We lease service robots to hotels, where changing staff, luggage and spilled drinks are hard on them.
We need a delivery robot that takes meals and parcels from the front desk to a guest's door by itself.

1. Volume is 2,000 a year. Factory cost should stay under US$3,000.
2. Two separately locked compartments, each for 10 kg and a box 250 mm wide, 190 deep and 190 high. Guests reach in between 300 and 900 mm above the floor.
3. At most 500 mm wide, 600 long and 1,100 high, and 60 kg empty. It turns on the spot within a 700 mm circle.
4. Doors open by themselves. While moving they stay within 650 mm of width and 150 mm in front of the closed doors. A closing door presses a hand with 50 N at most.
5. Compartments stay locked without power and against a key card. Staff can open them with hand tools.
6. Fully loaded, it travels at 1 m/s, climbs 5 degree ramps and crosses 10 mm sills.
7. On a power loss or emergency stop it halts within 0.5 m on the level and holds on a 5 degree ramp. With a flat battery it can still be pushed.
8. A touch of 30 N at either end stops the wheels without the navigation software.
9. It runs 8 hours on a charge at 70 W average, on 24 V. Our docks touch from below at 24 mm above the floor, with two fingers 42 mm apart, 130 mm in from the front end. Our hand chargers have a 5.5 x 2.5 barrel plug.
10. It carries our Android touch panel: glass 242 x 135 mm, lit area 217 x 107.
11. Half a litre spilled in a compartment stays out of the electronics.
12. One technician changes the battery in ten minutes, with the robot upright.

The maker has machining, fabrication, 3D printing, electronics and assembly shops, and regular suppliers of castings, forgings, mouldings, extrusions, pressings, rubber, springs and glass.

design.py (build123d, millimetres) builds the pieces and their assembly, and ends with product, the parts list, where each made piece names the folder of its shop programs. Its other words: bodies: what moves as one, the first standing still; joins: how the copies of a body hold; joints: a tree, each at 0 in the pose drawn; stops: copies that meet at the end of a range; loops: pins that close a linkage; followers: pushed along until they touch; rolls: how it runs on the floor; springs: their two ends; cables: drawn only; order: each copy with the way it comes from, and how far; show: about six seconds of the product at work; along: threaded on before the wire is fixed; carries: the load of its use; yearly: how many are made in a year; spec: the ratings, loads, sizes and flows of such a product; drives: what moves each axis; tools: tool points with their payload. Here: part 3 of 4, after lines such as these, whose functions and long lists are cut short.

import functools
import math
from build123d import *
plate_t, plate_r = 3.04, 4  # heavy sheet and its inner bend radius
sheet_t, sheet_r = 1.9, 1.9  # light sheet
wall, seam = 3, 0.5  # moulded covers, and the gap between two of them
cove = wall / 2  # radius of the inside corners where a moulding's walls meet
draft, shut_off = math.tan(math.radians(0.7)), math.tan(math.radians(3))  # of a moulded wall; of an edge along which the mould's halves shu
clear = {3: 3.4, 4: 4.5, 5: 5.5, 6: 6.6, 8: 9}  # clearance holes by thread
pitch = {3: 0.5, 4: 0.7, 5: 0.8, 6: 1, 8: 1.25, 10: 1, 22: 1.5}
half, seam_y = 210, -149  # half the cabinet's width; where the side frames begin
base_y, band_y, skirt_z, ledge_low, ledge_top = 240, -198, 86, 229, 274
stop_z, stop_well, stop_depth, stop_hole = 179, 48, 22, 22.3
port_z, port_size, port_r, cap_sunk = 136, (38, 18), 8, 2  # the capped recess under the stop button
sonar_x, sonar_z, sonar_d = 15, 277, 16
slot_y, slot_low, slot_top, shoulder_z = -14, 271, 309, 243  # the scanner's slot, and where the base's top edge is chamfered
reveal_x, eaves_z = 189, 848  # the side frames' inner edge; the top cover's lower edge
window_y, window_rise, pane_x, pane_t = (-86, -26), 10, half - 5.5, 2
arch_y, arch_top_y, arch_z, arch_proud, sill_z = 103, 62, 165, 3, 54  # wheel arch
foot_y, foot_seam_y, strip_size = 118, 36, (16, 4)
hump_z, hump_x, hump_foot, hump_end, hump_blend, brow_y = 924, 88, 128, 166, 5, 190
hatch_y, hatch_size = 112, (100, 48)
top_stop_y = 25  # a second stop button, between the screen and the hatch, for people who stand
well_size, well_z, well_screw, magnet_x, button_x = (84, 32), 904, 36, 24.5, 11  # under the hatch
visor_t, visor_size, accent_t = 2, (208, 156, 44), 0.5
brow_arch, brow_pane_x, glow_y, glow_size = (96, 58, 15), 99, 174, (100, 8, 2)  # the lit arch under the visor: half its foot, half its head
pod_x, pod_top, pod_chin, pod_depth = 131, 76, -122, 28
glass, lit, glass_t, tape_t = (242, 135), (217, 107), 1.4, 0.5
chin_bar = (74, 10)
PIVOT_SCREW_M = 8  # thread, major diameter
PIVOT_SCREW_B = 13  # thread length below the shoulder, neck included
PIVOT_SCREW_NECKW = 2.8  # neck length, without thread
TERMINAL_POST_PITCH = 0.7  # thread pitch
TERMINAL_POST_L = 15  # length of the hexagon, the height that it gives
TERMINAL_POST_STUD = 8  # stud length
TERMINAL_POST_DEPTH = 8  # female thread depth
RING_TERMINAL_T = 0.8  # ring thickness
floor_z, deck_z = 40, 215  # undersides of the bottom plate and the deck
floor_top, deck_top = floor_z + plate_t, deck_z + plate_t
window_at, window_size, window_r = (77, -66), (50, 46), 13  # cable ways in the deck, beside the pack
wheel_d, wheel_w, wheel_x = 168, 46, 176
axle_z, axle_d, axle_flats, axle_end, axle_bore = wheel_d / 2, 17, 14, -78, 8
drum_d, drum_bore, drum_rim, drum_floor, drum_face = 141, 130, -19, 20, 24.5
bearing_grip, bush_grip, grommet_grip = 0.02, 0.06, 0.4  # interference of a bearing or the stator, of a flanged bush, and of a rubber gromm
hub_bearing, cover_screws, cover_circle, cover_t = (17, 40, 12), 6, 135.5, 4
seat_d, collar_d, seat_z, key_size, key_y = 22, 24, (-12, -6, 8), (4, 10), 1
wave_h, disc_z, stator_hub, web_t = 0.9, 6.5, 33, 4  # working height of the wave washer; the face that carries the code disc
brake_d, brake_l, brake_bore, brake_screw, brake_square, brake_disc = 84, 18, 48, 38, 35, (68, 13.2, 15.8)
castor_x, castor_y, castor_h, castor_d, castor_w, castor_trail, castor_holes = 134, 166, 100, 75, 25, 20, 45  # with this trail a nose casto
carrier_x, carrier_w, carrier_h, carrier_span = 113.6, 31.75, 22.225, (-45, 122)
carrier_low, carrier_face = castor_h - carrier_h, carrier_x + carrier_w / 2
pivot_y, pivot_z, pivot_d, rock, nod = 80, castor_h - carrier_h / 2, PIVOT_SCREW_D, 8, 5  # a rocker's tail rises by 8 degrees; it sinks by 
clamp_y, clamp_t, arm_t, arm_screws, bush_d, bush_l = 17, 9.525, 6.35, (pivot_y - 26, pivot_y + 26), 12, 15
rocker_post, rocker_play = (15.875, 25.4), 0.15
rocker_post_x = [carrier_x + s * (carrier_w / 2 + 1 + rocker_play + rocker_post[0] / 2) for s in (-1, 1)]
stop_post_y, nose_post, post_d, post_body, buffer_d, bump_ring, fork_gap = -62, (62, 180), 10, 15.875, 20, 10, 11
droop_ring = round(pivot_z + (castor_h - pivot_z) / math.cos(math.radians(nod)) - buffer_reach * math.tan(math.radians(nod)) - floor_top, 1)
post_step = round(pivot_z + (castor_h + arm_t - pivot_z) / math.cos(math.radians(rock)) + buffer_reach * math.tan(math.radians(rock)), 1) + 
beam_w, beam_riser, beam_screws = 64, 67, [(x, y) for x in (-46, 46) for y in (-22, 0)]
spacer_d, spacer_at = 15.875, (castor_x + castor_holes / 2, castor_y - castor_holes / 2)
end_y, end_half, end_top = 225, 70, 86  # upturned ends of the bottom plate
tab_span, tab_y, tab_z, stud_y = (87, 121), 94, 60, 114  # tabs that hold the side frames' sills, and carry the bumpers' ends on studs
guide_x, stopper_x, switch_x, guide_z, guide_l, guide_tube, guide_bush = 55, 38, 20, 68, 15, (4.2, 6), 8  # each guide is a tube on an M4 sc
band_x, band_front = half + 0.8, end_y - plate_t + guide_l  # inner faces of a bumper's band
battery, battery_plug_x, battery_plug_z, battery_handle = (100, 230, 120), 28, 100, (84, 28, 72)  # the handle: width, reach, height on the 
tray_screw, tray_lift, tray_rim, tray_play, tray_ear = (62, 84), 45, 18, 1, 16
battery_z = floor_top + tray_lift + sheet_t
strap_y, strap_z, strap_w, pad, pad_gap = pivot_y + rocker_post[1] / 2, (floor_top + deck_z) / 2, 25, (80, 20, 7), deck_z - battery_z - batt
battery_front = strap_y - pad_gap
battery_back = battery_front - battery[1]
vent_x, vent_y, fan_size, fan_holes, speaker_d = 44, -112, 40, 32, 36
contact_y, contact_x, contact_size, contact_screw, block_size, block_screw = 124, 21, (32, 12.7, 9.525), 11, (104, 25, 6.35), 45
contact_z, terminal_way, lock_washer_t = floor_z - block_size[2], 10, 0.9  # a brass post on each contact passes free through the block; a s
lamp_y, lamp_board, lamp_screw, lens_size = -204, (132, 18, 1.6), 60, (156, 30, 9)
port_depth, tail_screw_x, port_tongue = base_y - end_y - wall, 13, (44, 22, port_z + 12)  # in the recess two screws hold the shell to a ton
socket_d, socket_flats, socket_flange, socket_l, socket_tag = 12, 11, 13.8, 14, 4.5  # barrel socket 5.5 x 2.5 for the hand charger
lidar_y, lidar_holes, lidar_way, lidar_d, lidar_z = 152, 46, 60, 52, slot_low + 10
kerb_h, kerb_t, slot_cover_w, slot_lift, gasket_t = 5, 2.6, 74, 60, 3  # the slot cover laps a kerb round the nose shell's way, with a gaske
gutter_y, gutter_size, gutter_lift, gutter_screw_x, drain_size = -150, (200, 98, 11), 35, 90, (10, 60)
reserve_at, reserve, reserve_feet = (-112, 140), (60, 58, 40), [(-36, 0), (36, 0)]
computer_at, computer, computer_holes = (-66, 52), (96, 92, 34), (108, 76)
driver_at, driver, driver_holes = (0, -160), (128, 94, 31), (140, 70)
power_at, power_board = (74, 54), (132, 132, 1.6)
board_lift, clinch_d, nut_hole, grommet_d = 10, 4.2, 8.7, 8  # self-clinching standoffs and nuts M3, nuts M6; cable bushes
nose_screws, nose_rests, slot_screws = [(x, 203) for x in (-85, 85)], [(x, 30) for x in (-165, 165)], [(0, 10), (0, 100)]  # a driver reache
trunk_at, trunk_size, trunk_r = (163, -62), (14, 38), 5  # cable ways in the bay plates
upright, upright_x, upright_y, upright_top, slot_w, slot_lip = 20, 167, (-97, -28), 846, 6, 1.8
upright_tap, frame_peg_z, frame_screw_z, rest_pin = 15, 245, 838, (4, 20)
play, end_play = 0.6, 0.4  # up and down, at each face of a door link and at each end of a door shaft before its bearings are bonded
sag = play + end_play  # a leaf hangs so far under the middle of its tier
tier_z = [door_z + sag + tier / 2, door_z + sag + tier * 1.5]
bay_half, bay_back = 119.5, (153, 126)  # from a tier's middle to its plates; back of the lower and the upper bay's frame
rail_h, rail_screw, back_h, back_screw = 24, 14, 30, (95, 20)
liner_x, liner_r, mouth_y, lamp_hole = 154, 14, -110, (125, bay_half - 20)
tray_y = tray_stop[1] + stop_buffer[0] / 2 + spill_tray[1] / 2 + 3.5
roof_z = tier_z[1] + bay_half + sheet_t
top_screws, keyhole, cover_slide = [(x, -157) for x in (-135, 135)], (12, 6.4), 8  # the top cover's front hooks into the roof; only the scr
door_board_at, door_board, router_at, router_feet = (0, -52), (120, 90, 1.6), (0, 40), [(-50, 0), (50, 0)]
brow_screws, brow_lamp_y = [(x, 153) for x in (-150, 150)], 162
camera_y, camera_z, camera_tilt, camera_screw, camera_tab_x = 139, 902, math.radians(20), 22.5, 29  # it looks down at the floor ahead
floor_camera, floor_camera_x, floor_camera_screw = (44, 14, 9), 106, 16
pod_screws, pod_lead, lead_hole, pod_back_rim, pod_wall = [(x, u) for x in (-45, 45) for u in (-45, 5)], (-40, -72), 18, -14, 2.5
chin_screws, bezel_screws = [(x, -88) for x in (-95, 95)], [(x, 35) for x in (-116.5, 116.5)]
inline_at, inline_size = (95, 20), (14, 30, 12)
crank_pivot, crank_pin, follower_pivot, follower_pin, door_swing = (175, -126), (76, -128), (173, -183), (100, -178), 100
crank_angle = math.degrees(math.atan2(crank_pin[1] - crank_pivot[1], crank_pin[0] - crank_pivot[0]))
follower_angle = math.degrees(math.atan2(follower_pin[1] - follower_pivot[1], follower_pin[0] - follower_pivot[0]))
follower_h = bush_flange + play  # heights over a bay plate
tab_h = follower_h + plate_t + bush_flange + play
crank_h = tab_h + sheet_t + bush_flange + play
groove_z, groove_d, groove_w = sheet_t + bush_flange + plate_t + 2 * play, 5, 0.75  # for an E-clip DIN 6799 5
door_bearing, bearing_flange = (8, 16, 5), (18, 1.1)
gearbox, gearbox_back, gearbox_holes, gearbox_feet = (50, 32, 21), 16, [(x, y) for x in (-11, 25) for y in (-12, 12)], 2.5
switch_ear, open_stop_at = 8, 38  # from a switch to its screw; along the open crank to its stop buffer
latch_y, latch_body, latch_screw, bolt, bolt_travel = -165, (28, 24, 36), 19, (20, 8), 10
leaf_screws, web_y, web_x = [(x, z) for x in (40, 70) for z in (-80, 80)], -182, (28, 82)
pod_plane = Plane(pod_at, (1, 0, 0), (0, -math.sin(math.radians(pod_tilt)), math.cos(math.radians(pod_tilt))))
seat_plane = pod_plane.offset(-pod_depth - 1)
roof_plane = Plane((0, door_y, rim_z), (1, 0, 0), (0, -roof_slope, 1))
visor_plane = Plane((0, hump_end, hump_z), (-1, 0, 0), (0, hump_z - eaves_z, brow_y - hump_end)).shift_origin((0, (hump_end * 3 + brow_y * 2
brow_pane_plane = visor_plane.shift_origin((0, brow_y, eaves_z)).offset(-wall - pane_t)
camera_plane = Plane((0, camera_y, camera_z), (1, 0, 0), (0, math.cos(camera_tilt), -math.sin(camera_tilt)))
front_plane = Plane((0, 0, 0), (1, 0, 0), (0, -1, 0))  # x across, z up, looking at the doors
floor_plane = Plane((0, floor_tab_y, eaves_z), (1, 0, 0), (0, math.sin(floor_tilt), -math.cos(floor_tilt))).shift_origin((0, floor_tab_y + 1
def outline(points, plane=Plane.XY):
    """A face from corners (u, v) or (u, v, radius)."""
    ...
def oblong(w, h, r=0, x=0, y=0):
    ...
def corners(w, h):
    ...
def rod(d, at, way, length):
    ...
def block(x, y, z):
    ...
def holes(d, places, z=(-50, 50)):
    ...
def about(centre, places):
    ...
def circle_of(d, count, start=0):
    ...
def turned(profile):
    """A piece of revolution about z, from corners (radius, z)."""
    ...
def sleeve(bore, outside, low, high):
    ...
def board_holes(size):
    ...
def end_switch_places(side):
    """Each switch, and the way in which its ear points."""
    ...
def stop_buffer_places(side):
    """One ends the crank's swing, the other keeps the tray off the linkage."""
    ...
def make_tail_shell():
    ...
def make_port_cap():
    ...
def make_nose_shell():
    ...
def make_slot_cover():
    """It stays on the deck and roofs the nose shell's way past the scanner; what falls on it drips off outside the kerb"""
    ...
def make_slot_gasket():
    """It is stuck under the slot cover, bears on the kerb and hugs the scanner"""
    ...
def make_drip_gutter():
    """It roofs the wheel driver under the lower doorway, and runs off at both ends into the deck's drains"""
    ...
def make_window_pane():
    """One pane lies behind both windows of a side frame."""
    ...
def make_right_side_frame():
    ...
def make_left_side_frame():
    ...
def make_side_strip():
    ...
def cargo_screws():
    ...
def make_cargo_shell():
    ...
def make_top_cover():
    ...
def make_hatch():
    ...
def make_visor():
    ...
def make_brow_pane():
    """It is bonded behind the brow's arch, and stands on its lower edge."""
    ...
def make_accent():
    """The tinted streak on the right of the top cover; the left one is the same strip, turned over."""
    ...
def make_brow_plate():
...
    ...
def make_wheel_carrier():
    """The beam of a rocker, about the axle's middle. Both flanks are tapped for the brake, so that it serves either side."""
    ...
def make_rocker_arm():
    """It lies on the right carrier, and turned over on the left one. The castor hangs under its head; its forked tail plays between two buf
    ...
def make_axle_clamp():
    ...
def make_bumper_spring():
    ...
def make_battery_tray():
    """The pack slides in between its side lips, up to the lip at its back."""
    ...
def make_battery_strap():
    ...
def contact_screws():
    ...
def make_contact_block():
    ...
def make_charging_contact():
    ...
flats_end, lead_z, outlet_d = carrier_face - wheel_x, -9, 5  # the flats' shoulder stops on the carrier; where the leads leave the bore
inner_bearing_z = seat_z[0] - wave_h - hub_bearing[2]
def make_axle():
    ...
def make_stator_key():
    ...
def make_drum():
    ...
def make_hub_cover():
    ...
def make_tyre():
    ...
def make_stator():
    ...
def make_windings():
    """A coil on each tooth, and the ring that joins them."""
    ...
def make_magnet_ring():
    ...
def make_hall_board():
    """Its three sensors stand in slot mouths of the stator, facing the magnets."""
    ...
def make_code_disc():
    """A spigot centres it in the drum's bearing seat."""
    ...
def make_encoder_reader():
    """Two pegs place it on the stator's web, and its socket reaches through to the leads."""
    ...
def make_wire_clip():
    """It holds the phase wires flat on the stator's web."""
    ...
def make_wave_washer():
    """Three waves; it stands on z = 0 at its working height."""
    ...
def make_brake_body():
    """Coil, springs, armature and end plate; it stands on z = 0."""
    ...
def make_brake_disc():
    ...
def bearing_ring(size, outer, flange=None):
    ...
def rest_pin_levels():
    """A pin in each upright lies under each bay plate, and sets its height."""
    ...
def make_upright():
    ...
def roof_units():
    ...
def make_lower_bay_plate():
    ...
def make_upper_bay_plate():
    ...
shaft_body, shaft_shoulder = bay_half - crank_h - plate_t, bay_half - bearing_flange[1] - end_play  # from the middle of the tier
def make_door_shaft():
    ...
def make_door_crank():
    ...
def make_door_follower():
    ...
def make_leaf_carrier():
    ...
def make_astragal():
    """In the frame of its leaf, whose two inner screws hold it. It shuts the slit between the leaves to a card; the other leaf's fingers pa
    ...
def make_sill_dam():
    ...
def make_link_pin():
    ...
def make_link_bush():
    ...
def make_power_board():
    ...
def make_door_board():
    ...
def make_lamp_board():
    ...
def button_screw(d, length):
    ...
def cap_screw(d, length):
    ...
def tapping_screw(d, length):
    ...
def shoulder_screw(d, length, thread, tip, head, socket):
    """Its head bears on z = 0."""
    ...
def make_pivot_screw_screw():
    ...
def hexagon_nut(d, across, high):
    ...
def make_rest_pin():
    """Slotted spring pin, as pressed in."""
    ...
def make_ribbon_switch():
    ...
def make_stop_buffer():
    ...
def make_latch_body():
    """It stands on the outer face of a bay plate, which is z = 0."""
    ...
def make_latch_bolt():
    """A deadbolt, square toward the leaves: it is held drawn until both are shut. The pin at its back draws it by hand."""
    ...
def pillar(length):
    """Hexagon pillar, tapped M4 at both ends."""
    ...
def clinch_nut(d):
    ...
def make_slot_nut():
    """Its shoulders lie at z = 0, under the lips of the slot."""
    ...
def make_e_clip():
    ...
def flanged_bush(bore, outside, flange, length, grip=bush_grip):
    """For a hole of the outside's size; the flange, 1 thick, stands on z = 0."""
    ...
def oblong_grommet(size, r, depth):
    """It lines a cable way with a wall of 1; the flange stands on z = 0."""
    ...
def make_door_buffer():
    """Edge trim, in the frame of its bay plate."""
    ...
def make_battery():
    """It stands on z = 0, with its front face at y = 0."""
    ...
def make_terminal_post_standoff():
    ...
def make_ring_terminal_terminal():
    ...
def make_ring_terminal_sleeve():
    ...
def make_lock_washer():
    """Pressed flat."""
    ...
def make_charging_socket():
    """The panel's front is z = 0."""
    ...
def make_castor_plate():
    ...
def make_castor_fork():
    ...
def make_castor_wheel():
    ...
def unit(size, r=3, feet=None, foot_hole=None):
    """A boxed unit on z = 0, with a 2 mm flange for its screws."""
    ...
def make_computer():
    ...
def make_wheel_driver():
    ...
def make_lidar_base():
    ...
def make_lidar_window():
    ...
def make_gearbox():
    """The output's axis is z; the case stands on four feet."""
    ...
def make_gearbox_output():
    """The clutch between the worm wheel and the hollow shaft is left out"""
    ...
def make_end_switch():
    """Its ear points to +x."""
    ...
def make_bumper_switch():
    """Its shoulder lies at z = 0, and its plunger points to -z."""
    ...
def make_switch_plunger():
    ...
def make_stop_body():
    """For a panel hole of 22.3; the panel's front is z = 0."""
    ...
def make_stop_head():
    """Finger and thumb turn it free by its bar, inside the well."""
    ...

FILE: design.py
def make_sonar():
    return turned([(0, -16), (sonar_d / 2, -16), (sonar_d / 2, 0), (sonar_d / 2 - 1.5, 0), (sonar_d / 2 - 1.5, -1), (0, -1)])


def make_touch_glass():
    with BuildPart() as pane:
        extrude(outline(oblong(*glass, 3)), -glass_t)
        extrude(outline(oblong(*lit)), -glass_t, mode=Mode.SUBTRACT)
    return pane.part


def make_display():
    with BuildPart() as display:
        extrude(outline(oblong(*lit)), -glass_t)
        extrude(outline(oblong(lit[0] + 9, lit[1] + 7, 2), Plane.XY.offset(-glass_t)), -10)
        extrude(outline(oblong(124, 70, 4, y=-20), Plane.XY.offset(-10)), 11.5 - pod_depth)
        add(holes(4, pod_screws, (-pod_depth, -18)), mode=Mode.SUBTRACT)
    return display.part


def make_depth_camera():
    with BuildPart() as camera:
        extrude(outline(oblong(90, 25, 12)), 25)
        add(holes(3, [(-camera_screw, 0), (camera_screw, 0)], (0, 6)) + holes(9, [(x, 0) for x in (-25, 0, 25)], (24, 26)), mode=Mode.SUBTRACT)
    return camera.part


def make_floor_camera():
    wide, deep, high = floor_camera
    with BuildPart() as camera:
        extrude(outline(oblong(wide, deep, 3)), high)
        add(holes(3, [(-floor_camera_screw, 0), (floor_camera_screw, 0)], (0, 6)) + holes(7, [(-6, 0), (6, 0)], (high - 0.5, high)), mode=Mode.SUBTRACT)
    return camera.part


def make_router():
    with BuildPart() as router:
        add(unit((88, 56, 22), 3, router_feet, clear[3]))
        add([rod(9, (x, 18, 22), (0, 0, 1), 45) for x in (-32, 0, 32)])  # aerials
    return router.part


def make_fan():
    with BuildPart() as fan:
        extrude(outline(oblong(fan_size, fan_size, 4)), 10)
        add(sleeve(18, fan_size - 2, 1.5, 10), mode=Mode.SUBTRACT)
        add([sleeve(18, fan_size - 2, 0, 1.5) - block((-20, 20), (-1.5, 1.5), (0, 2)), *holes(clear[3], corners(fan_holes, fan_holes))], mode=Mode.SUBTRACT)
        with PolarLocations(13, 7), Locations(Location((0, 0, 6), (40, 0, 0))):
            Box(9.5, 8, 0.8)
        add([block((x - 0.6, x + 0.6), (-fan_size / 2, fan_size / 2), (10, 11.2)) for x in (-10.5, -3.5, 3.5, 10.5)])  # finger guard
    return fan.part


def make_speaker():
    with BuildPart() as speaker:
        extrude(outline(oblong(fan_size, fan_size, 4)), 2)
        revolve(outline([(0, 2), (speaker_d / 2, 2), (11, 10), (11, 19), (0, 19)], Plane.XZ), Axis.Z)
        add([Solid.make_cone(speaker_d / 2 - 2, 5, 7), *holes(clear[3], corners(fan_holes, fan_holes))], mode=Mode.SUBTRACT)
    return speaker.part


def make_service_button():
    return turned([(0, -20), (6, -20), (6, 0), (7.5, 0), (7.5, 2), (4.55, 2), (4.55, -4.5), (0, -4.5)])


def make_service_cap():
    return turned([(0, -3), (4.5, -3), (4.5, 3.5, 1), (0, 3.5)])


def on(at, way=(0, 0, 1), across=None):
    """A place whose z points the given way."""
    return Plane(origin=at, x_dir=across, z_dir=way).location


up, down, fore, aft = (0, 0, 1), (0, 0, -1), (0, 1, 0), (0, -1, 0)
sides = (1, -1)  # right, left
hubs = [on((s * wheel_x, 0, axle_z), (s, 0, 0), (0, s, 0)) for s in sides]
posts, rocker_posts, sill_posts = post_places(), rocker_post_places(), sill_post_places()
carriers = [Pos(s * carrier_x, 0, axle_z) for s in sides]
brakes = [hub * Pos(0, 0, flats_end) for hub in hubs]
castors = [(s * castor_x, e * castor_y) for e in (-1, 1) for s in sides]
spacers = [(s * spacer_at[0], -spacer_at[1]) for s in sides]
beam_places = [(x, -castor_y - y) for x, y in beam_screws]
castor_screws = [p for c in castors for p in about(c, corners(castor_holes, castor_holes)) if p not in spacers]
ends = [Rot(0, 0, 0), Rot(0, 0, 180)]  # door side, nose
guides = [end * on((x, plate_t - end_y, guide_z), fore) for end in ends for x in (-guide_x, guide_x)]
switches = [end * on((x, plate_t - end_y, guide_z), fore) for end in ends for x in (-switch_x, switch_x)]
stoppers = [end * on((x, plate_t - end_y, guide_z), fore) for end in ends for x in (-stopper_x, stopper_x)]
lamps = [on((0, lamp_y, floor_z), down, (1, 0, 0)), on((0, brow_lamp_y, eaves_z), down, (1, 0, 0))]
uprights = [(s * upright_x, y) for s in sides for y in upright_y]

plates = [on((0, 0, z + e * bay_half), (0, 0, -e), (-e, 0, 0)) for z in tier_z for e in (-1, 1)]
rail_places = [(math.copysign(1, x), y, z + e * (bay_half - rail_screw)) for z in tier_z for e in (-1, 1) for x, y in uprights]
rail_seats = [on((s * (upright_x + upright / 2 + sheet_t), y, z), (s, 0, 0)) for s, y, z in rail_places]
doors = [(z, s, outer) for z, outer in zip(tier_z, (-1, 1)) for s in sides]  # middle of the tier, side, the end that has the motor
pivot_bushes = [on((s * carrier_x + way * carrier_w / 2, pivot_y, pivot_z), (way, 0, 0)) for s in sides for way in (-s, s)]
rest_pins = [on((x + math.copysign(4, x), y, z), (-x, 0, 0), fore) for z in rest_pin_levels() for x, y in uprights]
latches = [on((0, latch_y, z + outer * (bay_half + sheet_t)), (0, 0, outer), (outer, 0, 0)) for z, outer in zip(tier_z, (-1, 1))]
stop_buffers = [on((x, y, z - bay_half)) for z in tier_z for s in sides for x, y in stop_buffer_places(s)]
floor_cameras = [floor_plane.location * Pos(s * floor_camera_x, 0, 0) for s in sides]
terminals = [on((s * contact_x, contact_y, contact_z + TERMINAL_POST_L), up, aft) for s in sides]
strap_place, socket_place = on((0, strap_y, strap_z), fore, (1, 0, 0)), on((0, -end_y, port_z), aft, (1, 0, 0))
well_screws, magnets = [(s * well_screw, hatch_y) for s in sides], [(s * magnet_x, hatch_y) for s in sides]
power_z, door_board_z = deck_z + board_lift, roof_z - sheet_t + board_lift
power_holes, door_board_holes, computer_feet = about(power_at, board_holes(power_board)), about(door_board_at, board_holes(door_board)), about(computer_at, corners(*computer_holes))
stop_places = [on((0, stop_depth - base_y, stop_z), aft), on((0, top_stop_y, hump_z))]  # tail, top


def linked(door, end, point, height, angle=0, sunk=0):
    """A place in a door's linkage, so high over the bottom (-1) or top (1) plate, with z pointing into the tier. A part's weight takes up the play under it."""
    z, s, _ = door
    return on((s * point[0], point[1], z + end * (bay_half - height) - sunk), (0, 0, -end), (s * math.cos(math.radians(angle)), math.sin(math.radians(angle)), 0))


def at_both_ends(point, height, angle=0, sunk=0):
    return [linked(door, end, point, height, angle, sunk) for door in doors for end in (-1, 1)]


flip = Rot(180, 0, 0)
leaves = [Pos(0, 0, z - sag) * Rot(0, 90 - 90 * s, 0) for z, s, _ in doors]
leaf_fixings = [(k, at) for k, (_, s, _) in enumerate(doors) for at in (leaf_screws if s > 0 else leaf_screws[2:])]  # a left leaf's inner screws are the astragal's
motors = [linked(door, door[2], crank_pivot, -sheet_t, 180) * flip for door in doors]
pins = {"Crank": at_both_ends(crank_pin, tab_h, 0, sag), "Follower": [p * flip for p in at_both_ends(follower_pin, tab_h + sheet_t, 0, sag)], "Pivot": at_both_ends(follower_pivot, -sheet_t)}
all_pins = [p for places in pins.values() for p in places]
door_bearings = [p * flip for p in at_both_ends(crank_pivot, bay_half - shaft_shoulder, 0, end_play)]
link_bushes = [*at_both_ends(crank_pin, crank_h, 0, end_play), *(p * flip for p in at_both_ends(follower_pin, follower_h + plate_t, 0, play)), *at_both_ends(follower_pivot, follower_h, 0, play)]
end_switches = [on((x, y, z + bay_half), down, (*ear, 0)) for z, s, _ in doors for (x, y), ear in end_switch_places(s)]

if __name__ == "__main__":
    shapes = functools.cache(lambda make, *sizes: make(*sizes))
    many = lambda places, make, *sizes: [place * shapes(make, *sizes) for place in places]
    flat = lambda places, z, way=up: [on((x, y, z), way) for x, y in places]
    assembly = Compound(children=[
        make_bottom_plate(),  # Bottom plate-1
        Pos(0, -castor_y, 0) * Rot(0, 0, 180) * make_castor_beam(),  # Castor beam-1
        *many(flat(beam_places, floor_z, down), clinch_nut, 6),  # Floor nut
        *many(flat(beam_places, floor_top + plate_t), button_screw, 6, 10),  # Beam screw
        *many(flat(castor_screws[:6], castor_h + plate_t), clinch_nut, 6),  # Castor nut
        *many([Pos(x, y, castor_h) for x, y in castors], make_castor_plate),  # Castor plate
        *many([Pos(x, y, castor_h) for x, y in castors], make_castor_fork),  # Castor fork
        *many([on((x, y - castor_trail, castor_d / 2), (1, 0, 0)) for x, y in castors], make_castor_wheel),  # Castor wheel
        *many(flat(castor_screws, castor_h - 2.5, down), button_screw, 6, 10),  # Castor screw
        *many(flat(spacers, castor_h + plate_t), make_deck_spacer),  # Deck spacer
        *many(flat(spacers, castor_h - 2.5, down), button_screw, 6, 16),  # Spacer screw
        *many(ends, make_bumper_band),  # Bumper band
        *many(ends, make_bumper_strip),  # Bumper strip
        *many(ends, make_ribbon_switch),  # Bumper ribbon switch
        *many([g * Pos(0, 0, -plate_t) * flip for g in guides], flanged_bush, 6.4, guide_bush, 12, 4),  # Bumper bush
        *many([g * Pos(0, 0, -plate_t - 1) * flip for g in guides], make_bumper_spring),  # Bumper spring
        *many(guides, sleeve, *guide_tube, -guide_l, 0),  # Bumper guide tube
        *many(guides, sleeve, 4.3, 12, 0, 1),  # Bumper guide shim
        *many([g * Pos(0, 0, 1) for g in guides], cap_screw, 4, 20),  # Bumper guide screw
        *many([p * Pos(0, 0, -plate_t) * flip for p in stoppers], cap_screw, 8, 12),  # Bumper stop screw
        *many(stoppers, hexagon_nut, 8, 13, 6.8),  # Bumper stop nut
        *many([end * on((0, -y, guide_z), fore) for y in (end_y - plate_t, band_front) for end in ends], flanged_bush, 5, grommet_d, 11, 4, grommet_grip),  # Bumper grommet
        *many([on((s * half, e * stud_y, guide_z), (s, 0, 0)) for e in (-1, 1) for s in sides], cap_screw, 3, 4),  # Bumper stud screw
        *many(switches, make_bumper_switch),  # Bumper switch
        *many(switches, make_switch_plunger),  # Bumper switch plunger
        *many(switches, sleeve, 10, 15, -plate_t - 3, -plate_t),  # Bumper switch nut
        Pos(0, contact_y, contact_z) * make_contact_block(),  # Contact block-1
        *many([Pos(s * contact_x, contact_y, contact_z) for s in sides], make_charging_contact),  # Charging contact
        *many(flat(about((0, contact_y), contact_screws()), floor_z), button_screw, 4, 12),  # Contact screw
        *many([Pos(s * contact_x, contact_y, contact_z) for s in sides], make_terminal_post_standoff),  # Terminal post
        *many(terminals, make_ring_terminal_terminal),  # Ring terminal
        *many(terminals, make_ring_terminal_sleeve),  # Ring terminal sleeve
        *many([p * Pos(0, 0, RING_TERMINAL_T) for p in terminals], make_lock_washer),  # Terminal washer
        *many([p * Pos(0, 0, RING_TERMINAL_T + lock_washer_t) for p in terminals], button_screw, 4, 8),  # Terminal screw
        *many(flat([(s * block_screw, contact_y) for s in sides], contact_z, down), button_screw, 3, 10),  # Block screw
        *many(lamps, make_lamp_board),  # Lamp board
        *many(lamps, make_lamp_lens),  # Lamp lens
        *many([Pos(0, lamp_y, floor_top), Pos(0, brow_lamp_y, eaves_z + sheet_t)], flanged_bush, 5, grommet_d, 11, 2.8, grommet_grip),  # Lamp grommet
        *many(flat([(s * lamp_screw, brow_lamp_y) for s in sides], eaves_z + sheet_t), clinch_nut, 3),  # Lamp nut
        *many([lamp * Pos(s * lamp_screw, 0, lens_size[2]) for lamp in lamps for s in sides], button_screw, 3, 14),  # Lamp screw
        Pos(-vent_x, vent_y, floor_top) * make_fan(),  # Fan-1
        *many(flat(vent_screws(-1), floor_top + 10), button_screw, 3, 14),  # Fan screw
        Pos(vent_x, vent_y, floor_top) * make_speaker(),  # Speaker-1
        *many(flat(vent_screws(1), floor_top + 2), button_screw, 3, 6),  # Speaker screw
        *many(flat(tray_screws(), floor_top), pillar, tray_lift),  # Tray standoff
        Pos(0, 0, battery_z - sheet_t) * make_battery_tray(),  # Battery tray-1
        *many(flat(tray_screws(), floor_z, down) + flat(tray_screws(), battery_z), button_screw, 4, 10),  # Tray screw
        Pos(0, battery_front, battery_z) * make_battery(),  # Battery-1
        *many([on((0, battery_back + battery[1] / 2, deck_z), down, (1, 0, 0)), strap_place * flip], unit, pad),  # Battery pad
        strap_place * make_battery_strap(),  # Battery strap-1
        *many([strap_place * Pos(s * rocker_post_x[0], 0, plate_t) for s in sides], button_screw, 6, 12),  # Strap screw
        *many(hubs, make_axle),  # Axle
        *many([hub * on((0, 0, axle_end), down) for hub in hubs], flanged_bush, 7, axle_bore, 11, 7, grommet_grip),  # Axle grommet
        *many([hub * on((0, 0, lead_z), way) for hub in hubs for way in (fore, aft)], sleeve, 4.2, outlet_d + grommet_grip, 4.5, 12.5),  # Lead bush
        *many(hubs, make_stator_key),  # Stator key
        *many(hubs, make_stator),  # Hub motor stator
        *many(hubs, make_windings),  # Hub motor windings
        *many(hubs, make_magnet_ring),  # Hub motor rotor
        *many(hubs, make_hall_board),  # Hub motor Hall board
        *many(hubs, make_wire_clip),  # Phase wire clip
        *many([hub * Pos(0, 0, seat_z[0] - wave_h) for hub in hubs], make_wave_washer),  # Hub wave washer
        *many(hubs, make_encoder_reader),  # Wheel encoder reader
        *many(hubs, make_code_disc),  # Wheel encoder disc
        *many([hub * Pos(0, 0, z) for hub in hubs for z in (inner_bearing_z, seat_z[2])], bearing_ring, hub_bearing, False),  # Hub bearing inner ring
        *many([hub * Pos(0, 0, z) for hub in hubs for z in (inner_bearing_z, seat_z[2])], bearing_ring, hub_bearing, True),  # Hub bearing outer ring
        *many(hubs, make_drum),  # Hub drum
        *many(hubs, make_hub_cover),  # Hub cover
        *many([hub * on((x, y, drum_rim - cover_t), down) for hub in hubs for x, y in circle_of(cover_circle, cover_screws)], button_screw, 3, 10),  # Hub screw
        *many(hubs, make_tyre),  # Tyre
        *many(brakes, make_brake_body),  # Wheel brake
        *many(brakes, make_brake_disc),  # Wheel brake disc
        *many([brake * Pos(x, 0, brake_l) for brake in brakes for x in (-brake_screw, brake_screw)], button_screw, 4, 25),  # Brake screw
        *many(carriers, make_wheel_carrier),  # Wheel carrier
        *many([Pos(carrier_x, 0, castor_h), Pos(-carrier_x, 0, castor_h + arm_t) * Rot(0, 180, 0)], make_rocker_arm),  # Rocker arm
        *many(flat([(s * carrier_x, y) for s in sides for y in arm_screws], carrier_low, down), cap_screw, 6, 30),  # Arm screw
        *many([carrier * Pos(0, 0, -axle_flats / 2) * flip for carrier in carriers], make_axle_clamp),  # Axle clamp
        *many(flat([(s * carrier_x, y) for s in sides for y in (-clamp_y, clamp_y)], axle_z - axle_flats / 2 - clamp_t, down), cap_screw, 6, 40),  # Clamp screw
        *many(pivot_bushes, flanged_bush, pivot_d + 0.05, bush_d, 18, bush_l),  # Pivot bush
        *many([on((x, y, deck_z), down, (1, 0, 0)) if k % 2 else Pos(x, y, floor_top) for k, (x, y) in enumerate(rocker_posts)], make_rocker_post),  # Rocker post
        *many([on((s * (rocker_post_x[1] - rocker_post[0] / 2), pivot_y, pivot_z), (-s, 0, 0)) for s in sides], make_pivot_screw_screw),  # Pivot screw
        *many(flat(posts, floor_top), make_post),  # Post
        *many(flat(posts[:2], floor_top), sleeve, post_d - 0.4, buffer_d, 0, droop_ring),  # Droop buffer
        *many(flat(posts[:2], post_step - bump_ring), sleeve, post_d - 0.4, buffer_d, 0, bump_ring),  # Bump buffer
        *many(flat(rocker_posts + posts, floor_z, down) + flat(rocker_posts + posts + spacers, deck_top), button_screw, 6, 12),  # Chassis screw
        *many(flat(sill_posts, floor_top), make_sill_post),  # Sill post
        *many(flat(sill_posts, deck_top) + flat(sill_posts, floor_z, down), button_screw, 6, 12),  # Sill post screw
        make_deck(),  # Deck-1
        *many([Pos(s * window_at[0], window_at[1], deck_top) for s in sides], oblong_grommet, window_size, window_r, 4),  # Deck grommet
        *many([Pos(x, y, deck_top) for x, y in uprights], make_upright),  # Upright
        *many(flat(uprights, deck_z, down), cap_screw, 5, 16),  # Upright screw
        *many(rest_pins, make_rest_pin),  # Rest pin
        Pos(0, lidar_y, deck_top) * make_lidar_base(),  # Lidar base-1
        Pos(0, lidar_y, lidar_z) * make_lidar_window(),  # Lidar window-1
        *many(flat(about((0, lidar_y), corners(lidar_holes, lidar_holes)), deck_z, down), button_screw, 3, 8),  # Lidar screw
        Pos(*computer_at, power_z) * make_computer(),  # Navigation computer-1
        Pos(*driver_at, deck_top) * make_wheel_driver(),  # Wheel driver-1
        Pos(*reserve_at, deck_top) * unit(reserve, 3, reserve_feet, clear[3]),  # Reserve battery-1
        *many(flat(computer_feet, power_z + 2) + flat(deck_units()[3], deck_top + 2), button_screw, 3, 6),  # Unit screw
        *many(flat(gutter_screws(), deck_top), pillar, gutter_lift),  # Gutter standoff
        Pos(0, gutter_y, deck_top + gutter_lift) * make_drip_gutter(),  # Drip gutter-1
        *many(flat(gutter_screws(), deck_z, down) + flat(gutter_screws(), deck_top + gutter_lift + sheet_t), button_screw, 4, 10),  # Gutter screw
        *many(flat(power_holes + computer_feet, deck_z) + flat(roof_units()[clinch_d], roof_z - sheet_t), sleeve, 3, clinch_d, 0, board_lift),  # Board standoff
        Pos(*power_at, power_z) * make_power_board(),  # Power board-1
        Pos(*door_board_at, door_board_z) * make_door_board(),  # Door board-1
        *many(flat(power_holes, power_z + power_board[2]) + flat(door_board_holes, door_board_z + door_board[2]), button_screw, 3, 6),  # Board screw
        make_tail_shell(),  # Tail shell-1
        *many([socket_place * Pos(s * tail_screw_x, 0, wall) for s in sides], button_screw, 4, 8),  # Tail screw
        socket_place * make_charging_socket(),  # Charging socket-1
        socket_place * Pos(0, 0, -plate_t) * flip * hexagon_nut(socket_d, 14, 4.3),  # Charging socket nut-1
        socket_place * Pos(0, 0, wall + cove) * make_port_cap(),  # Port cap-1
        *many(stop_places, make_stop_body),  # Emergency stop button body
        *many(stop_places, make_stop_head),  # Emergency stop button head
        *many(stop_places, sleeve, 22, 29, -wall - 6, -wall),  # Emergency stop button nut
        *many([on((s * sonar_x, band_y - 2, sonar_z), aft) for s in sides], make_sonar),  # Ultrasonic sensor
        *many(flat(nose_screws + nose_rests, deck_top), pillar, round(slot_low - wall - deck_top, 2)),  # Nose standoff
        *many(flat(slot_screws, deck_top), pillar, slot_lift),  # Slot standoff
        make_nose_shell(),  # Nose shell-1
        Pos(0, 0, deck_top + slot_lift) * make_slot_cover(),  # Slot cover-1
        Pos(0, 0, deck_top + slot_lift - gasket_t) * make_slot_gasket(),  # Slot gasket-1
        *many(flat(nose_screws, slot_low) + flat(slot_screws, deck_top + slot_lift + sheet_t) + flat(nose_screws + nose_rests + slot_screws, deck_z, down), button_screw, 4, 10),  # Nose screw
        *many(plates[:2], make_lower_bay_plate),  # Lower bay plate
        *many(plates[2:], make_upper_bay_plate),  # Upper bay plate
        *many([on((s * (upright_x + upright / 2 - slot_lip), y, z), (s, 0, 0), up) for s, y, z in rail_places], make_slot_nut),  # Slot nut
        *many(rail_seats, sleeve, 5.3, 10, 0, 1),  # Rail washer
        *many([seat * Pos(0, 0, 1) for seat in rail_seats], button_screw, 5, 8),  # Rail screw
        *many(plates, make_door_buffer),  # Door buffer
        *many([Pos(0, latch_y, z - bay_half) for z in tier_z], make_sill_dam),  # Sill dam
        *many([plate * Pos(s * trunk_at[0], trunk_at[1], 0) for plate in plates for s in sides], oblong_grommet, trunk_size, trunk_r, 3),  # Trunk grommet
        Pos(0, 0, tier_z[0]) * make_lower_liner(),  # Lower liner-1
        Pos(0, 0, tier_z[1]) * make_upper_liner(),  # Upper liner-1
        *many([on((0, tray_y, z - bay_half + 0.2 + wall + (tray_y - mouth_y) * draft), (0, -draft, 1), (1, 0, 0)) for z in tier_z], make_spill_tray),  # Spill tray
        *many([on((0, mouth_y + 30, z + bay_half - 0.2 - wall - 30 * draft), (0, -draft, -1), (1, 0, 0)) for z in tier_z], unit, (240, 10, 3), 1),  # Bay lamp
        *many(door_bearings, bearing_ring, door_bearing, False),  # Door bearing inner ring
        *many(door_bearings, bearing_ring, door_bearing, True, bearing_flange),  # Door bearing outer ring
        *many([linked(door, -door[2], crank_pivot, bay_half, crank_angle, end_play) for door in doors], make_door_shaft),  # Door shaft
        *many(at_both_ends(crank_pivot, crank_h, crank_angle, end_play), make_door_crank),  # Door crank
        *many(at_both_ends(follower_pivot, follower_h, follower_angle, play), make_door_follower),  # Door follower
        *many(all_pins, make_link_pin),  # Link pin
        *many(link_bushes, make_link_bush),  # Link bush
        *many([p * Pos(0, 0, groove_z) for p in all_pins], make_e_clip),  # Link clip
        *many(leaves, make_leaf_carrier),  # Leaf carrier
        *many(leaves, make_leaf),  # Door leaf
        *many([leaves[k] * on((x, web_y + sheet_t, z), fore) for k, (x, z) in leaf_fixings], tapping_screw, 3.5, 9.5),  # Leaf screw
        *many([leaf * front_plane.offset(-web_y - 2 * sheet_t).location for leaf in leaves[1::2]], make_astragal),  # Astragal
        *many([leaf * on((x, web_y + 2 * sheet_t, z), fore) for leaf in leaves[1::2] for x, z in leaf_screws[:2]], tapping_screw, 3.5, 13),  # Astragal screw
        *many(motors, make_gearbox),  # Door gearmotor
        *many([linked(door, door[2], crank_pivot, -sheet_t, crank_angle) * flip for door in doors], make_gearbox_output),  # Door gearmotor output
        *many([motor * on((x, y, -sheet_t), down) for motor in motors for x, y in gearbox_holes], button_screw, 3, 6),  # Gearmotor screw
        *many(end_switches, make_end_switch),  # Door end switch
        *many([p * Pos(switch_ear, 0, 2) for p in end_switches], button_screw, 3, 4),  # End switch screw
        *many(stop_buffers, make_stop_buffer),  # Stop buffer
        *many([p * on((0, 0, -sheet_t), down) for p in stop_buffers], button_screw, 4, 8),  # Stop buffer screw
        *many(latches, make_latch_body),  # Door latch
        *many(latches, make_latch_bolt),  # Door latch bolt
        *many([latch * on((x, 0, -sheet_t), down) for latch in latches for x in (-latch_screw, latch_screw)], button_screw, 3, 6),  # Latch screw
        make_cargo_shell(),  # Cargo shell-1
        *many([on((x, y - sheet_t - wall, z), aft) for x, y, z in cargo_screws()], tapping_screw, 4.2, 16),  # Cargo screw
        make_right_side_frame(),  # Right side frame-1
        make_left_side_frame(),  # Left side frame-1
        *many([Plane.YZ.offset(x).location for x in (pane_x - pane_t, -pane_x)], make_window_pane),  # Window pane
        *many([on((x - math.copysign(upright / 2, x), y, frame_screw_z), (-x, 0, 0)) for x, y in uprights], tapping_screw, 4.2, 32),  # Side frame screw
        *many([on((s * (half + arch_proud), 0, tab_z), (s, 0, 0), fore) for s in sides], make_side_strip),  # Side strip
        *many([on((s * (half + arch_proud + strip_size[1]), y, tab_z), (s, 0, 0)) for s in sides for y in (-tab_y, tab_y)], button_screw, 3, 10),  # Sill screw
        Pos(*router_at, door_board_z) * make_router(),  # Radio router-1
        *many(flat(about(router_at, router_feet), door_board_z + 2), button_screw, 3, 6),  # Router screw
        *many(flat([(s * inline_at[0], inline_at[1]) for s in sides], roof_z), unit, inline_size, 2),  # Screen lead plug
        *many(flat(well_screws, roof_z), pillar, round(well_z - wall - roof_z, 2)),  # Cover standoff
        make_top_cover(),  # Top cover-1
        *many(flat(top_screws, roof_z - 2.2, down), shoulder_screw, 6, 2.2, 4.8, 12, (11, 2.5), 3),  # Cover hook screw
        *many(flat(brow_screws, eaves_z, down), tapping_screw, 4.8, 13),  # Cover screw
        *many(flat(well_screws, well_z) + flat(well_screws, roof_z - sheet_t, down), button_screw, 4, 10),  # Well screw
        *many(flat([(s * button_x, hatch_y) for s in sides], well_z), make_service_button),  # Service button
        *many(flat([(s * button_x, hatch_y) for s in sides], well_z), make_service_cap),  # Service button cap
        *many(flat([(s * button_x, hatch_y) for s in sides], well_z - wall), sleeve, 12, 16, -2.5, 0),  # Service button nut
        Pos(0, hatch_y, hump_z) * make_hatch(),  # Hatch-1
        *many(flat(magnets, well_z + 2.2) + flat(magnets, well_z - 1), rod, 6, (0, 0, 0), up, 3),  # Hatch magnet
        visor_plane.location * make_visor(),  # Visor-1
        brow_pane_plane.location * Pos(0, 1, 0) * make_brow_pane(),  # Brow pane-1
        Pos(0, glow_y, eaves_z + sheet_t) * unit(glow_size, 1),  # Arch lamp-1
        *many([roof_plane.location, roof_plane.offset(accent_t).location * Rot(0, 180, 0)], make_accent),  # Accent strip
        Pos(0, 0, eaves_z) * make_brow_plate(),  # Brow plate-1
        camera_plane.location * make_depth_camera(),  # Depth camera-1
        *many(floor_cameras, make_floor_camera),  # Floor camera
        *many([p * on((s * x, 0, -sheet_t), down) for p, x in ((camera_plane.location, camera_screw), *((c, floor_camera_screw) for c in floor_cameras)) for s in sides], button_screw, 3, 6),  # Camera screw
        pod_plane.location * make_pod_front(),  # Pod front-1
        pod_plane.location * make_pod_back(),  # Pod back-1
        pod_plane.offset(-glass_t - tape_t).location * make_glass_tape(),  # Glass tape-1
        pod_plane.location * make_touch_glass(),  # Touch glass-1
        pod_plane.location * make_display(),  # Display-1
        pod_plane.location * Pos(0, pod_chin + 3.5, 0.5 - pod_depth) * unit((chin_bar[0], 4.5, chin_bar[1]), 1),  # Chin sensor bar-1
        *many([seat_plane.location * on((x, u, -wall), down) for x, u in pod_screws], button_screw, 4, 12),  # Pod screw
        *many([seat_plane.location * on((x, u, depth), down) for places, depth in ((bezel_screws, 0), (chin_screws, -wall)) for x, u in places], tapping_screw, 2.9, 13),  # Bezel screw
    ])


def nth(name, k=0, per=1):
    """The k-th set of so many copies of a piece."""
    return [f"{name}-{k * per + i + 1}" for i in range(per)]


def one(name, k=0):
    return f"{name}-{k + 1}"


def put(copies, way=None, far=30):
    step = {"put": [copies] if isinstance(copies, str) else copies}
    return {**step, "from": list(way), "travel": far} if way else step


def group(name, steps, way, far):
    return [{"group": name, "steps": steps}, put("@" + name, way, far)]


def back(way):
    return tuple(-v for v in way)


def made(name, material, finish, **more):
    return {name: {"folder": name.lower().replace(" ", "_"), "material": material, "finish": finish, **more}}


def bought(name, what, material, finish, grams, **more):
    return {name: {"bought": what, "material": material, "finish": finish, "grams": grams, **more}}


def thread(d, start, end, male=False):
    return {"male": male, "d": d, "pitch": pitch.get(d, 0.75), "from": list(start), "to": list(end)}


def pillar_threads(length):
    return [thread(4, (0, 0, 0), (0, 0, 10)), thread(4, (0, 0, length), (0, 0, length - 10))]


white, black, orange = "#e9e7e2 plastic", "black plastic", "#d9452b plastic"
hub_motor = "frameless outer-rotor brushless hub motor kit 24 V 150 W, 6.5 N m, 15 N m peak, 27 slots, 15 pole pairs, with Hall sensor board"
wheel_encoder = "reflective optical encoder kit 1024 lines, 5 V"
wheel_brake = "thin spring-applied brake 6 N m, 24 V, 84 x 18, square hub 35, with economiser, 2 W held"
latch = "solenoid latch 24 V 8 W, sprung square-ended bolt 20 x 8, stroke 10, locked without current, with release pin"
gearmotor = "worm gear motor 24 V 10 W, 300:1, 10 rpm, 1.5 N m, self-locking, 2 N m overload clutch, hollow 8 mm D output, Hall encoder, suppression capacitors"
castor = f"swivel castor, top plate 60 x 60, 75 x 25 polyurethane, offset {castor_trail}, ball swivel, 60 kg"
stop_button = "emergency stop button 22 mm, 30 mm head with grip bar, twist release, 2 NC"
limit_switch = "plunger limit switch M10 x 1, 6 mm travel, NC, 24 V 2 A"
panel = "Android touch panel computer 12 V 8 W with cover glass"
lidar = "planar lidar scanner 360 degrees, 25 m, 5 V 3 W"

service_button = "panel push button 12 mm with plug, 24 V 2 A (power: latching; brake release: hold to run)"
ring_terminal = "crimp ring terminal M4, blue, 1.5-2.5 mm2"
charging_socket = "DC barrel socket for a panel, 5.5 x 2.5, M12, 30 V 5 A"
door_bearing_name = "flanged ball bearing F688-2RS 8 x 16 x 5"
# Every machine screw has a thread-locking patch, which its standard name leaves out
screws = {"ISO7380 M6x16": ["Spacer screw"], "ISO7380 M6x12": ["Chassis screw", "Sill post screw", "Strap screw"], "ISO7380 M6x10": ["Beam screw", "Castor screw"], "ISO7380 M5x8": ["Rail screw"],
          "ISO7380 M4x25": ["Brake screw"], "ISO7380 M4x12": ["Pod screw", "Contact screw"], "ISO7380 M4x10": ["Nose screw", "Well screw", "Tray screw", "Gutter screw"], "ISO7380 M4x8": ["Tail screw", "Stop buffer screw", "Terminal screw"],
          "ISO7380 M3x14": ["Lamp screw", "Fan screw"], "ISO7380 M3x10": ["Hub screw", "Block screw"], "ISO7380 M3x8": ["Lidar screw"], "ISO7380 M3x4": ["End switch screw"],
          "ISO7380 M3x6": ["Speaker screw", "Unit screw", "Board screw", "Gearmotor screw", "Latch screw", "Router screw", "Camera screw"],
          "ISO4762 M3x4": ["Bumper stud screw"], "ISO4762 M4x20": ["Bumper guide screw"], "ISO4762 M5x16": ["Upright screw"], "ISO4762 M6x30": ["Arm screw"], "ISO4762 M6x40": ["Clamp screw"], "ISO4762 M8x12": ["Bumper stop screw"],
          "TAPPING 4.8x13": ["Cover screw"], "TAPPING 4.2x16": ["Cargo screw"], "TAPPING 4.2x32": ["Side frame screw"], "TAPPING 3.5x9.5": ["Leaf screw"], "TAPPING 3.5x13": ["Astragal screw"], "TAPPING 2.9x13": ["Bezel screw"]}
pieces = {
    **{k: v for name in ("Tail shell", "Nose shell", "Right side frame", "Left side frame", "Top cover", "Hatch", "Pod front", "Door leaf", "Lower liner", "Upper liner") for k, v in made(name, "ABS", white).items()},
    **made("Cargo shell", "ABS", orange), **made("Pod back", "ABS", "#3a3a3e plastic"), **made("Lamp lens", "PC", "#3f6cff plastic"),
    **made("Visor", "acrylic", "#15151a plastic"), **made("Glass tape", "foam", "black rubber"), **made("Window pane", "acrylic", orange), **made("Spill tray", "PP", "#b9bbbd plastic"), **made("Accent strip", "PC", "#f07830 plastic"), **made("Side strip", "PVC", "#2b2b2e plastic"),
    **made("Bumper strip", "rubber EPDM", "#2b2b2e rubber"), **made("Tyre", "rubber NR", "black rubber"), **made("Link bush", "acetal (POM)", "white plastic"), **made("Contact block", "phenolic laminate", "#5a3a22 plastic"),
    **made("Port cap", "TPE", white), **made("Slot gasket", "foam", "black rubber"), **made("Sill dam", "rubber EPDM", "black rubber"), **made("Brow pane", "acrylic", "#3f6cff plastic"), **made("Drip gutter", "aluminium 5052-H32", "aluminium"),
    **made("Bottom plate", "mild steel S235", "black paint"), **made("Castor beam", "mild steel S235", "black paint"), **made("Axle clamp", "mild steel S235", "zinc steel"),
    **made("Rocker arm", "mild steel S235", "zinc steel"), **made("Rocker post", "aluminium 6061-T6", "aluminium"), **made("Slot cover", "aluminium 5052-H32", "#e9e7e2 paint"),
    **{k: v for name in ("Battery tray", "Lower bay plate", "Upper bay plate", "Leaf carrier", "Astragal") for k, v in made(name, "steel DC01", "zinc steel").items()},
    **{k: v for name in ("Door shaft", "Door crank", "Door follower", "Battery strap") for k, v in made(name, "mild steel S235", "zinc steel").items()},
    **made("Deck", "mild steel S235", "zinc steel"), **made("Bumper band", "mild steel S235", "black paint"), **made("Brow plate", "aluminium 5052-H32", "#e9e7e2 paint"),
    **made("Deck spacer", "aluminium 6061-T6", "aluminium"), **made("Sill post", "aluminium 6061-T6", "aluminium"), **made("Wheel carrier", "aluminium 6061-T6", "aluminium"), **made("Upright", "aluminium 6063-T6", "aluminium"),
    **made("Hub drum", "aluminium A380", "aluminium"), **made("Hub cover", "aluminium A380", "aluminium"), **made("Axle", "steel C45", "steel"), **made("Post", "stainless steel 303", "stainless steel"),
    **made("Link pin", "cold-heading steel C10C", "zinc steel"), **made("Charging contact", "brass C360", "nickel"),
    **made("Bumper spring", "spring steel", "steel"),
    **made("Power board", "FR4", "green"), **made("Door board", "FR4", "green"), **made("Lamp board", "FR4", "white"),
    **{name: {"bought": size} for size, names in screws.items() for name in names},
    "Sill screw": {"bought": "ISO7380 M3x10", "finish": "blackened steel"}, "Rail washer": {"bought": "ISO7089 M5"}, "Bumper stop nut": {"bought": "ISO4032 M8"},
    "Link clip": {"bought": "DIN6799 5"}, "Hatch magnet": {"bought": "MAGNET 6x3"}, "Hub bearing inner ring": {"bought": "BEARING 6203"}, "Hub bearing outer ring": {"bought": "BEARING 6203"},
    **bought("Door bearing inner ring", door_bearing_name, "bearing steel", "steel", 1.3), **bought("Door bearing outer ring", door_bearing_name, "bearing steel", "steel", 3.2),
    **bought("Castor plate", castor, "steel", "zinc steel", 95), **bought("Castor fork", castor, "steel", "black paint", 160), **bought("Castor wheel", castor, "polyurethane", "#2b2b2e plastic", 90),
    **bought("Bumper bush", "flanged polymer bush for M6, 6.4 x 8 x 4", "acetal", "#d9c98a plastic", 0.2), **bought("Pivot bush", "flanged polymer plain bush 10 x 12 x 15", "acetal", "#d9c98a plastic", 0.9),
    **bought("Bumper guide shim", "large or penny washer ISO7093 M4, 12 x 1, zinc steel", "steel", "zinc steel", 0.8), **bought("Bumper grommet", "push-in rubber grommet 5 x 8 x 4", "rubber", "black rubber", 0.3),
    **bought("Bumper ribbon switch", "self-adhesive ribbon switch 14 x 2, 600 long, 10 N, with end resistor, 24 V", "PVC", "#d9c98a plastic", 25),
    **bought("Pivot screw", "shoulder screw 10 x 50, M8, ISO 7379, 12.9", "alloy steel 12.9", "blackened steel", 45.1, threads=[thread(PIVOT_SCREW_M, (0, 0, -PIVOT_SCREW_NECKW), (0, 0, -PIVOT_SCREW_B), True)]),
    **bought("Cover hook screw", "thread-forming shoulder screw 4.8 x 12, shoulder 6 x 2.2", "steel", "zinc steel", 4, threads=[{**thread(4.8, (0, 0, -2.2), (0, 0, -14.2), True), "pitch": -1.6}]),
    **bought("Rest pin", "slotted spring pin ISO 8752 4 x 20, heavy duty", "spring steel", "blackened steel", 1.2),
    **bought("Hub wave washer", "wave spring washer 17 x 24 x 0.25, for 17 mm shaft, 30 N", "spring steel", "steel", 0.4, flexible=True),
    **bought("Phase wire clip", "adhesive flat cable clip 14 x 10, for 120 C", "pa6", "white plastic", 0.3),
    **bought("Wheel brake", wheel_brake, "steel", "zinc steel", 420), **bought("Wheel brake disc", wheel_brake, "friction lining", black, 15),
    **bought("Door latch", latch, "steel", "zinc steel", 95, threads=[thread(3, (x, 0, 0), (x, 0, 4)) for x in (-latch_screw, latch_screw)]), **bought("Door latch bolt", latch, "steel", "nickel", 38),
    **bought("Stop buffer", "rubber stop buffer 10 x 20 on a steel core, tapped M4", "rubber", "black rubber", 5, threads=[thread(4, (0, 0, 0), (0, 0, 10))]),
    **bought("Floor camera", "time-of-flight depth camera 44 x 14 x 9, 70 x 60 degrees, USB 5 V 1 W", "aluminium", "#3a3a3e paint", 12, threads=[thread(3, (x, 0, 0), (x, 0, 6)) for x in (-floor_camera_screw, floor_camera_screw)]),
    **bought("Screen lead plug", "keyed in-line plug and socket, 8-way, shielded, 3 A, on an adhesive base", "pa6", black, 8),
    **bought("Bumper guide tube", "round spacer tube for M4, 4.2 x 6 x 15, stainless steel", "stainless steel", "stainless steel", 1.7),
    **bought("Terminal post", "male-female hexagon standoff M4 x 15 + 8, 7 across flats, brass", "brass", "brass", 5.4,
             threads=[thread(4, (0, 0, -1.5 * TERMINAL_POST_PITCH), (0, 0, -TERMINAL_POST_STUD), True), thread(4, (0, 0, TERMINAL_POST_L), (0, 0, TERMINAL_POST_L - TERMINAL_POST_DEPTH))]),
    **bought("Ring terminal", ring_terminal, "copper, tinned", "tin", 0.74), **bought("Ring terminal sleeve", ring_terminal, "pvc", "blue plastic", 0.09),
    **bought("Terminal washer", "spring lock washer M4, DIN 127 B, 4.1 x 7.6 x 0.9", "spring steel", "zinc steel", 0.2),
    **bought("Charging socket", charging_socket, "pa6", black, 2.6, threads=[{**thread(socket_d, (0, 0, 0), (0, 0, -socket_l), True), "pitch": 1}]),
    **bought("Charging socket nut", charging_socket, "brass", "nickel", 2.1, threads=[{**thread(socket_d, (0, 0, 0), (0, 0, 4.3)), "pitch": 1}]),
    **bought("Bumper switch", limit_switch, "pa6", black, 12, threads=[thread(10, (0, 0, 0), (0, 0, -plate_t - 4), True)]), **bought("Bumper switch plunger", limit_switch, "steel", "steel", 1),
    **bought("Bumper switch nut", limit_switch, "brass", "nickel", 2, threads=[thread(10, (0, 0, -plate_t), (0, 0, -plate_t - 3))]),
    **bought("Lamp grommet", "push-in rubber grommet 5 x 8", "rubber", "black rubber", 0.2), **bought("Axle grommet", "push-in rubber grommet 7 x 8", "rubber", "black rubber", 0.2),
    **bought("Lead bush", "silicone cable sleeve 4.2 x 5.4 x 8", "silicone", "white rubber", 0.1),
    **bought("Deck grommet", "push-in oblong rubber grommet 50 x 46", "rubber", "black rubber", 2), **bought("Trunk grommet", "push-in oblong rubber grommet 14 x 38", "rubber", "black rubber", 0.6),
    **bought("Door buffer", "EPDM edge trim for 2 mm sheet, 170 long", "rubber", "black rubber", 4),
    **bought("Battery pad", "self-adhesive EPDM foam pad 80 x 20 x 7", "foam", "black rubber", 2),
    **bought("Bump buffer", "rubber buffer ring 10 x 20 x 10", "rubber", "black rubber", 3), **bought("Droop buffer", "rubber buffer sleeve 10 x 20 x 44", "rubber", "black rubber", 12),
    **bought("Fan", "fan 40 x 10 with finger guard, 12 V 1 W", "pbt", black, 14), **bought("Speaker", "speaker 40 mm, 4 ohm 3 W", "steel", black, 30),
    **bought("Battery", "lithium battery pack 24 V 30 Ah 720 Wh with protection board, thermistor, RS-485 gauge, XT60 socket and handle", "lithium cells", "#2668c9 plastic", 4500),
    **bought("Reserve battery", "primary lithium battery pack 27 V 1.5 Ah, nine CR123A cells with PTC protection, in a flanged case with plug", "lithium cells", black, 200),
    **bought("Stator key", "round-ended feather key 4 x 4 x 10, DIN 6885", "steel", "steel", 1.1),
    **bought("Hub motor stator", hub_motor, "electrical steel", "steel", 690), **bought("Hub motor windings", hub_motor, "copper", "copper", 330), **bought("Hub motor rotor", hub_motor, "steel and magnets", "nickel", 380),
    **bought("Hub motor Hall board", hub_motor, "FR4", "green plastic", 4),
    **bought("Wheel encoder reader", wheel_encoder, "FR4", "green plastic", 6), **bought("Wheel encoder disc", wheel_encoder, "stainless steel", "stainless steel", 20),
    **bought("Lidar base", lidar, "aluminium", black, 150, threads=[thread(3, (x, y, 0), (x, y, 6)) for x, y in corners(lidar_holes, lidar_holes)]), **bought("Lidar window", lidar, "PC", "#101014 plastic", 40),
    **bought("Navigation computer", "fanless navigation computer with IMU, 12 V 15 W", "aluminium", "#3a3a3e paint", 480),
    **bought("Wheel driver", "two-channel brushless servo driver 24 V, 15 A a channel, 30 A peak, CAN, torque-off and bumper inputs, separate logic supply", "aluminium", "black paint", 430),
    "Board standoff": {"bought": "STANDOFF M3x10"}, "Floor nut": {"bought": "CLINCH M6"}, "Castor nut": {"bought": "CLINCH M6"}, "Lamp nut": {"bought": "CLINCH M3"},
    **bought("Nose standoff", "female-female hexagon standoff M4 x 50, 7 across flats, brass", "brass", "brass", 17, threads=pillar_threads(slot_low - wall - deck_top)),
    **{k: v for name, length, grams in (("Slot standoff", slot_lift, 20), ("Tray standoff", tray_lift, 15), ("Gutter standoff", gutter_lift, 11))
       for k, v in bought(name, f"female-female hexagon standoff M4 x {length}, 7 across flats, brass", "brass", "brass", grams, threads=pillar_threads(length)).items()},
    **bought("Cover standoff", "female-female hexagon standoff M4 x 80, 7 across flats, brass", "brass", "brass", 28, threads=pillar_threads(well_z - wall - roof_z)),
    **bought("Emergency stop button body", stop_button, "pa6", black, 40, threads=[thread(22, (0, 0, -0.5), (0, 0, -16), True)]), **bought("Emergency stop button head", stop_button, "pa6", "#b0201c plastic", 9),
    **bought("Emergency stop button nut", stop_button, "pa6", "grey plastic", 4, threads=[thread(22, (0, 0, -wall), (0, 0, -wall - 6))]),
    **bought("Ultrasonic sensor", "ultrasonic range sensor head 16 mm, 40 kHz, 5 V", "aluminium", black, 6),
    **bought("Slot nut", "T-slot nut for 20 x 20 profile, slot 6, M5, steel", "mild steel", "zinc steel", 3, threads=[thread(5, (0, 0, 1), (0, 0, -3.7))]),
    **bought("Bay lamp", "self-adhesive white LED strip 12 V 2 W, 240 long", "silicone", "white plastic", 8), **bought("Arch lamp", "self-adhesive blue LED strip 12 V 0.5 W, 100 long", "silicone", "white plastic", 2),
    **bought("Door gearmotor", gearmotor, "zinc", "zinc steel", 170, threads=[thread(3, (x, y, 0), (x, y, 7)) for x, y in gearbox_holes]), **bought("Door gearmotor output", gearmotor, "steel", "steel", 15),
    **bought("Door end switch", "inductive end switch 9 x 9 with a foot, 2 mm range, NPN, 10 to 30 V", "pbt", "#e08a1e plastic", 5),
    **bought("Radio router", "4G and Wi-Fi router with three aerials, 12 V 4 W", "ABS", black, 190),
    **bought("Service button", service_button, "stainless steel", "stainless steel", 8, threads=[thread(12, (0, 0, 0), (0, 0, -10), True)]),
    **bought("Service button cap", service_button, "stainless steel", "stainless steel", 2),
    **bought("Service button nut", service_button, "brass", "nickel", 1.5, threads=[thread(12, (0, 0, 0), (0, 0, -2.5))]),
    **bought("Depth camera", "stereo depth camera 90 x 25 x 25, USB 5 V 2 W", "aluminium", "#3a3a3e paint", 75, threads=[thread(3, (x, 0, 0), (x, 0, 6)) for x in (-camera_screw, camera_screw)]),
    **bought("Touch glass", panel, "glass", "#14181f plastic", 35), **bought("Display", panel, "glass and aluminium", "#9fe0f5 plastic", 560, threads=[thread(4, (x, u, 1.5 - pod_depth), (x, u, -18)) for x, u in pod_screws]),
    **bought("Chin sensor bar", "microphone and presence sensor bar, 5 V", "PC", black, 6),
}

bodies, joints, loops, stops, springs, followers, drives, joins = {"frame": []}, [], [], [], [], [], [], []
hinge = lambda name, base, at, axis, **more: {"name": name, "type": "hinge", "on": base, "moves": name, "at": list(at), "axis": list(axis), **more}
slide = lambda name, base, at, axis, span, **more: {**hinge(name, base, at, axis, **more), "type": "slide", "range": span}

rocker_steps = []
for k, (s, side) in enumerate(zip(sides, ("right", "left"))):
    rocker, wheel, out = f"{side} suspension", f"{side} wheel", (s, 0, 0)
    inner, outer, bushes = nth("Hub bearing inner ring", k, 2), nth("Hub bearing outer ring", k, 2), nth("Pivot bush", k, 2)
    liners, nose_castor, nose_castor_screws = [one("Axle grommet", k), *nth("Lead bush", k, 2)], [one(n, 2 + k) for n in ("Castor plate", "Castor fork", "Castor wheel")], nth("Castor screw", 0, 14)[6 + 4 * k:10 + 4 * k]
    axle, key, stator, windings, rotor, halls, clip, washer, reader, disc, drum, cover, tyre, holder, arm, clamp, brake, brake_plate = (one(n, k) for n in (
        "Axle", "Stator key", "Hub motor stator", "Hub motor windings", "Hub motor rotor", "Hub motor Hall board", "Phase wire clip", "Hub wave washer", "Wheel encoder reader", "Wheel encoder disc",
        "Hub drum", "Hub cover", "Tyre", "Wheel carrier", "Rocker arm", "Axle clamp", "Wheel brake", "Wheel brake disc"))
    bodies[rocker] = [holder, arm, clamp, axle, key, stator, windings, halls, clip, washer, reader, brake, nose_castor[0], *nose_castor_screws, *inner, *bushes, *liners,
                      *(c for n in ("Clamp screw", "Arm screw", "Brake screw") for c in nth(n, k, 2))]
    bodies[wheel] = [drum, cover, tyre, rotor, disc, brake_plate, *outer, *nth("Hub screw", k, cover_screws)]
    joints += [hinge(rocker, "frame", (s * carrier_x, pivot_y, pivot_z), (1, 0, 0), range=[-rock, nod], holds_by="load"),  # the floor sets it
               hinge(wheel, rocker, (s * wheel_x, 0, axle_z), (1, 0, 0))]
    stops += [{"joint": rocker, "at": nod, "between": [arm, one("Droop buffer", k)]}, {"joint": rocker, "at": -rock, "between": [arm, one("Bump buffer", k)]}]
    drives.append({"joint": wheel, "by": [stator, rotor], "rated": 6.5, "peak": 15, "speed": 820, "brake": True})
    joins += [[stator, axle, "press"], [halls, windings, "glue"], [reader, stator, "glue"], [clip, stator, "glue"], [disc, drum, "glue"], [rotor, drum, "glue"], [tyre, drum, "glue"], [outer[0], cover, "press"], [outer[1], drum, "press"],
              *([bush, holder, "press"] for bush in bushes), *([c, axle, "press"] for c in liners), *([one(name, k), one("Post", k), "press"] for name in ("Bump buffer", "Droop buffer")),
              *([ring, axle, "press"] for ring in inner)]  # the inner rings are a push fit, which the wave washer can shift
    wheel_steps = group(wheel, [
        put(axle), put(key, up, 5), put(liners[0], back(out), 10), put(liners[1], up, 12), put(liners[2], down, 12),
        *group(f"{side} stator", [put([stator, windings, halls]), put(reader, out, 15), put(clip, back(out), 15)], out, 40), put(washer, back(out), 70),
        *group(f"{side} cover", [put(cover), put([inner[0], outer[0]], out, 15)], back(out), 75),
        *group(f"{side} drum", [put(drum), put([inner[1], outer[1]], back(out), 45), put(disc, back(out), 30), put(rotor, back(out), 35), put(tyre, out, 50)], out, 50),
        put(nth("Hub screw", k, cover_screws), back(out), 12)], out, 70)
    rocker_steps += [*group(rocker, [
        put(holder), put(bushes[0], back(out), 20), put(bushes[1], out, 20), put(arm, up, 10), put(nth("Arm screw", k, 2), down, 35), put(nose_castor, down, 20), put(nose_castor_screws, down, 110),
        put([brake, brake_plate], out, 10), put(nth("Brake screw", k, 2), out, 30), put(one("Rocker post", 2 * k), back(out), 10), put(one("Rocker post", 2 * k + 1), out, 30), put(one("Pivot screw", k), back(out), 70),
        *wheel_steps, put(clamp, down, 10), put(nth("Clamp screw", k, 2), down, 45)], up, 90), put(nth("Chassis screw", k, 2), down, 15),
        *group(f"post {k + 1}", [put(one("Post", k)), put(one("Bump buffer", k), down, 100), put(one("Droop buffer", k), down, 50)], aft, 28)]

for k, ((x, y), base) in enumerate(zip(castors, ("frame", "frame", "right suspension", "left suspension"))):
    bodies[f"castor swivel {k + 1}"], bodies[f"castor wheel {k + 1}"] = [one("Castor fork", k)], [one("Castor wheel", k)]
    joints += [hinge(f"castor swivel {k + 1}", base, (x, y, castor_h), up), hinge(f"castor wheel {k + 1}", f"castor swivel {k + 1}", (x, y - castor_trail, castor_d / 2), (1, 0, 0))]

end_steps = [*group("tail castors", [put("Castor beam-1"), put(nth("Castor nut", 0, 6), up, 10), *(put([one(n, i) for n in ("Castor plate", "Castor fork", "Castor wheel")], down, 50) for i in range(2)),
                                     put(nth("Castor screw", 0, 6), down, 110), put(nth("Deck spacer", 0, 2), up, 10), put(nth("Spacer screw", 0, 2), down, 115)], up, 110), put(nth("Beam screw", 0, 4), up, 14)]
joins += [[nut, "Castor beam-1", "press"] for nut in nth("Castor nut", 0, 6)]
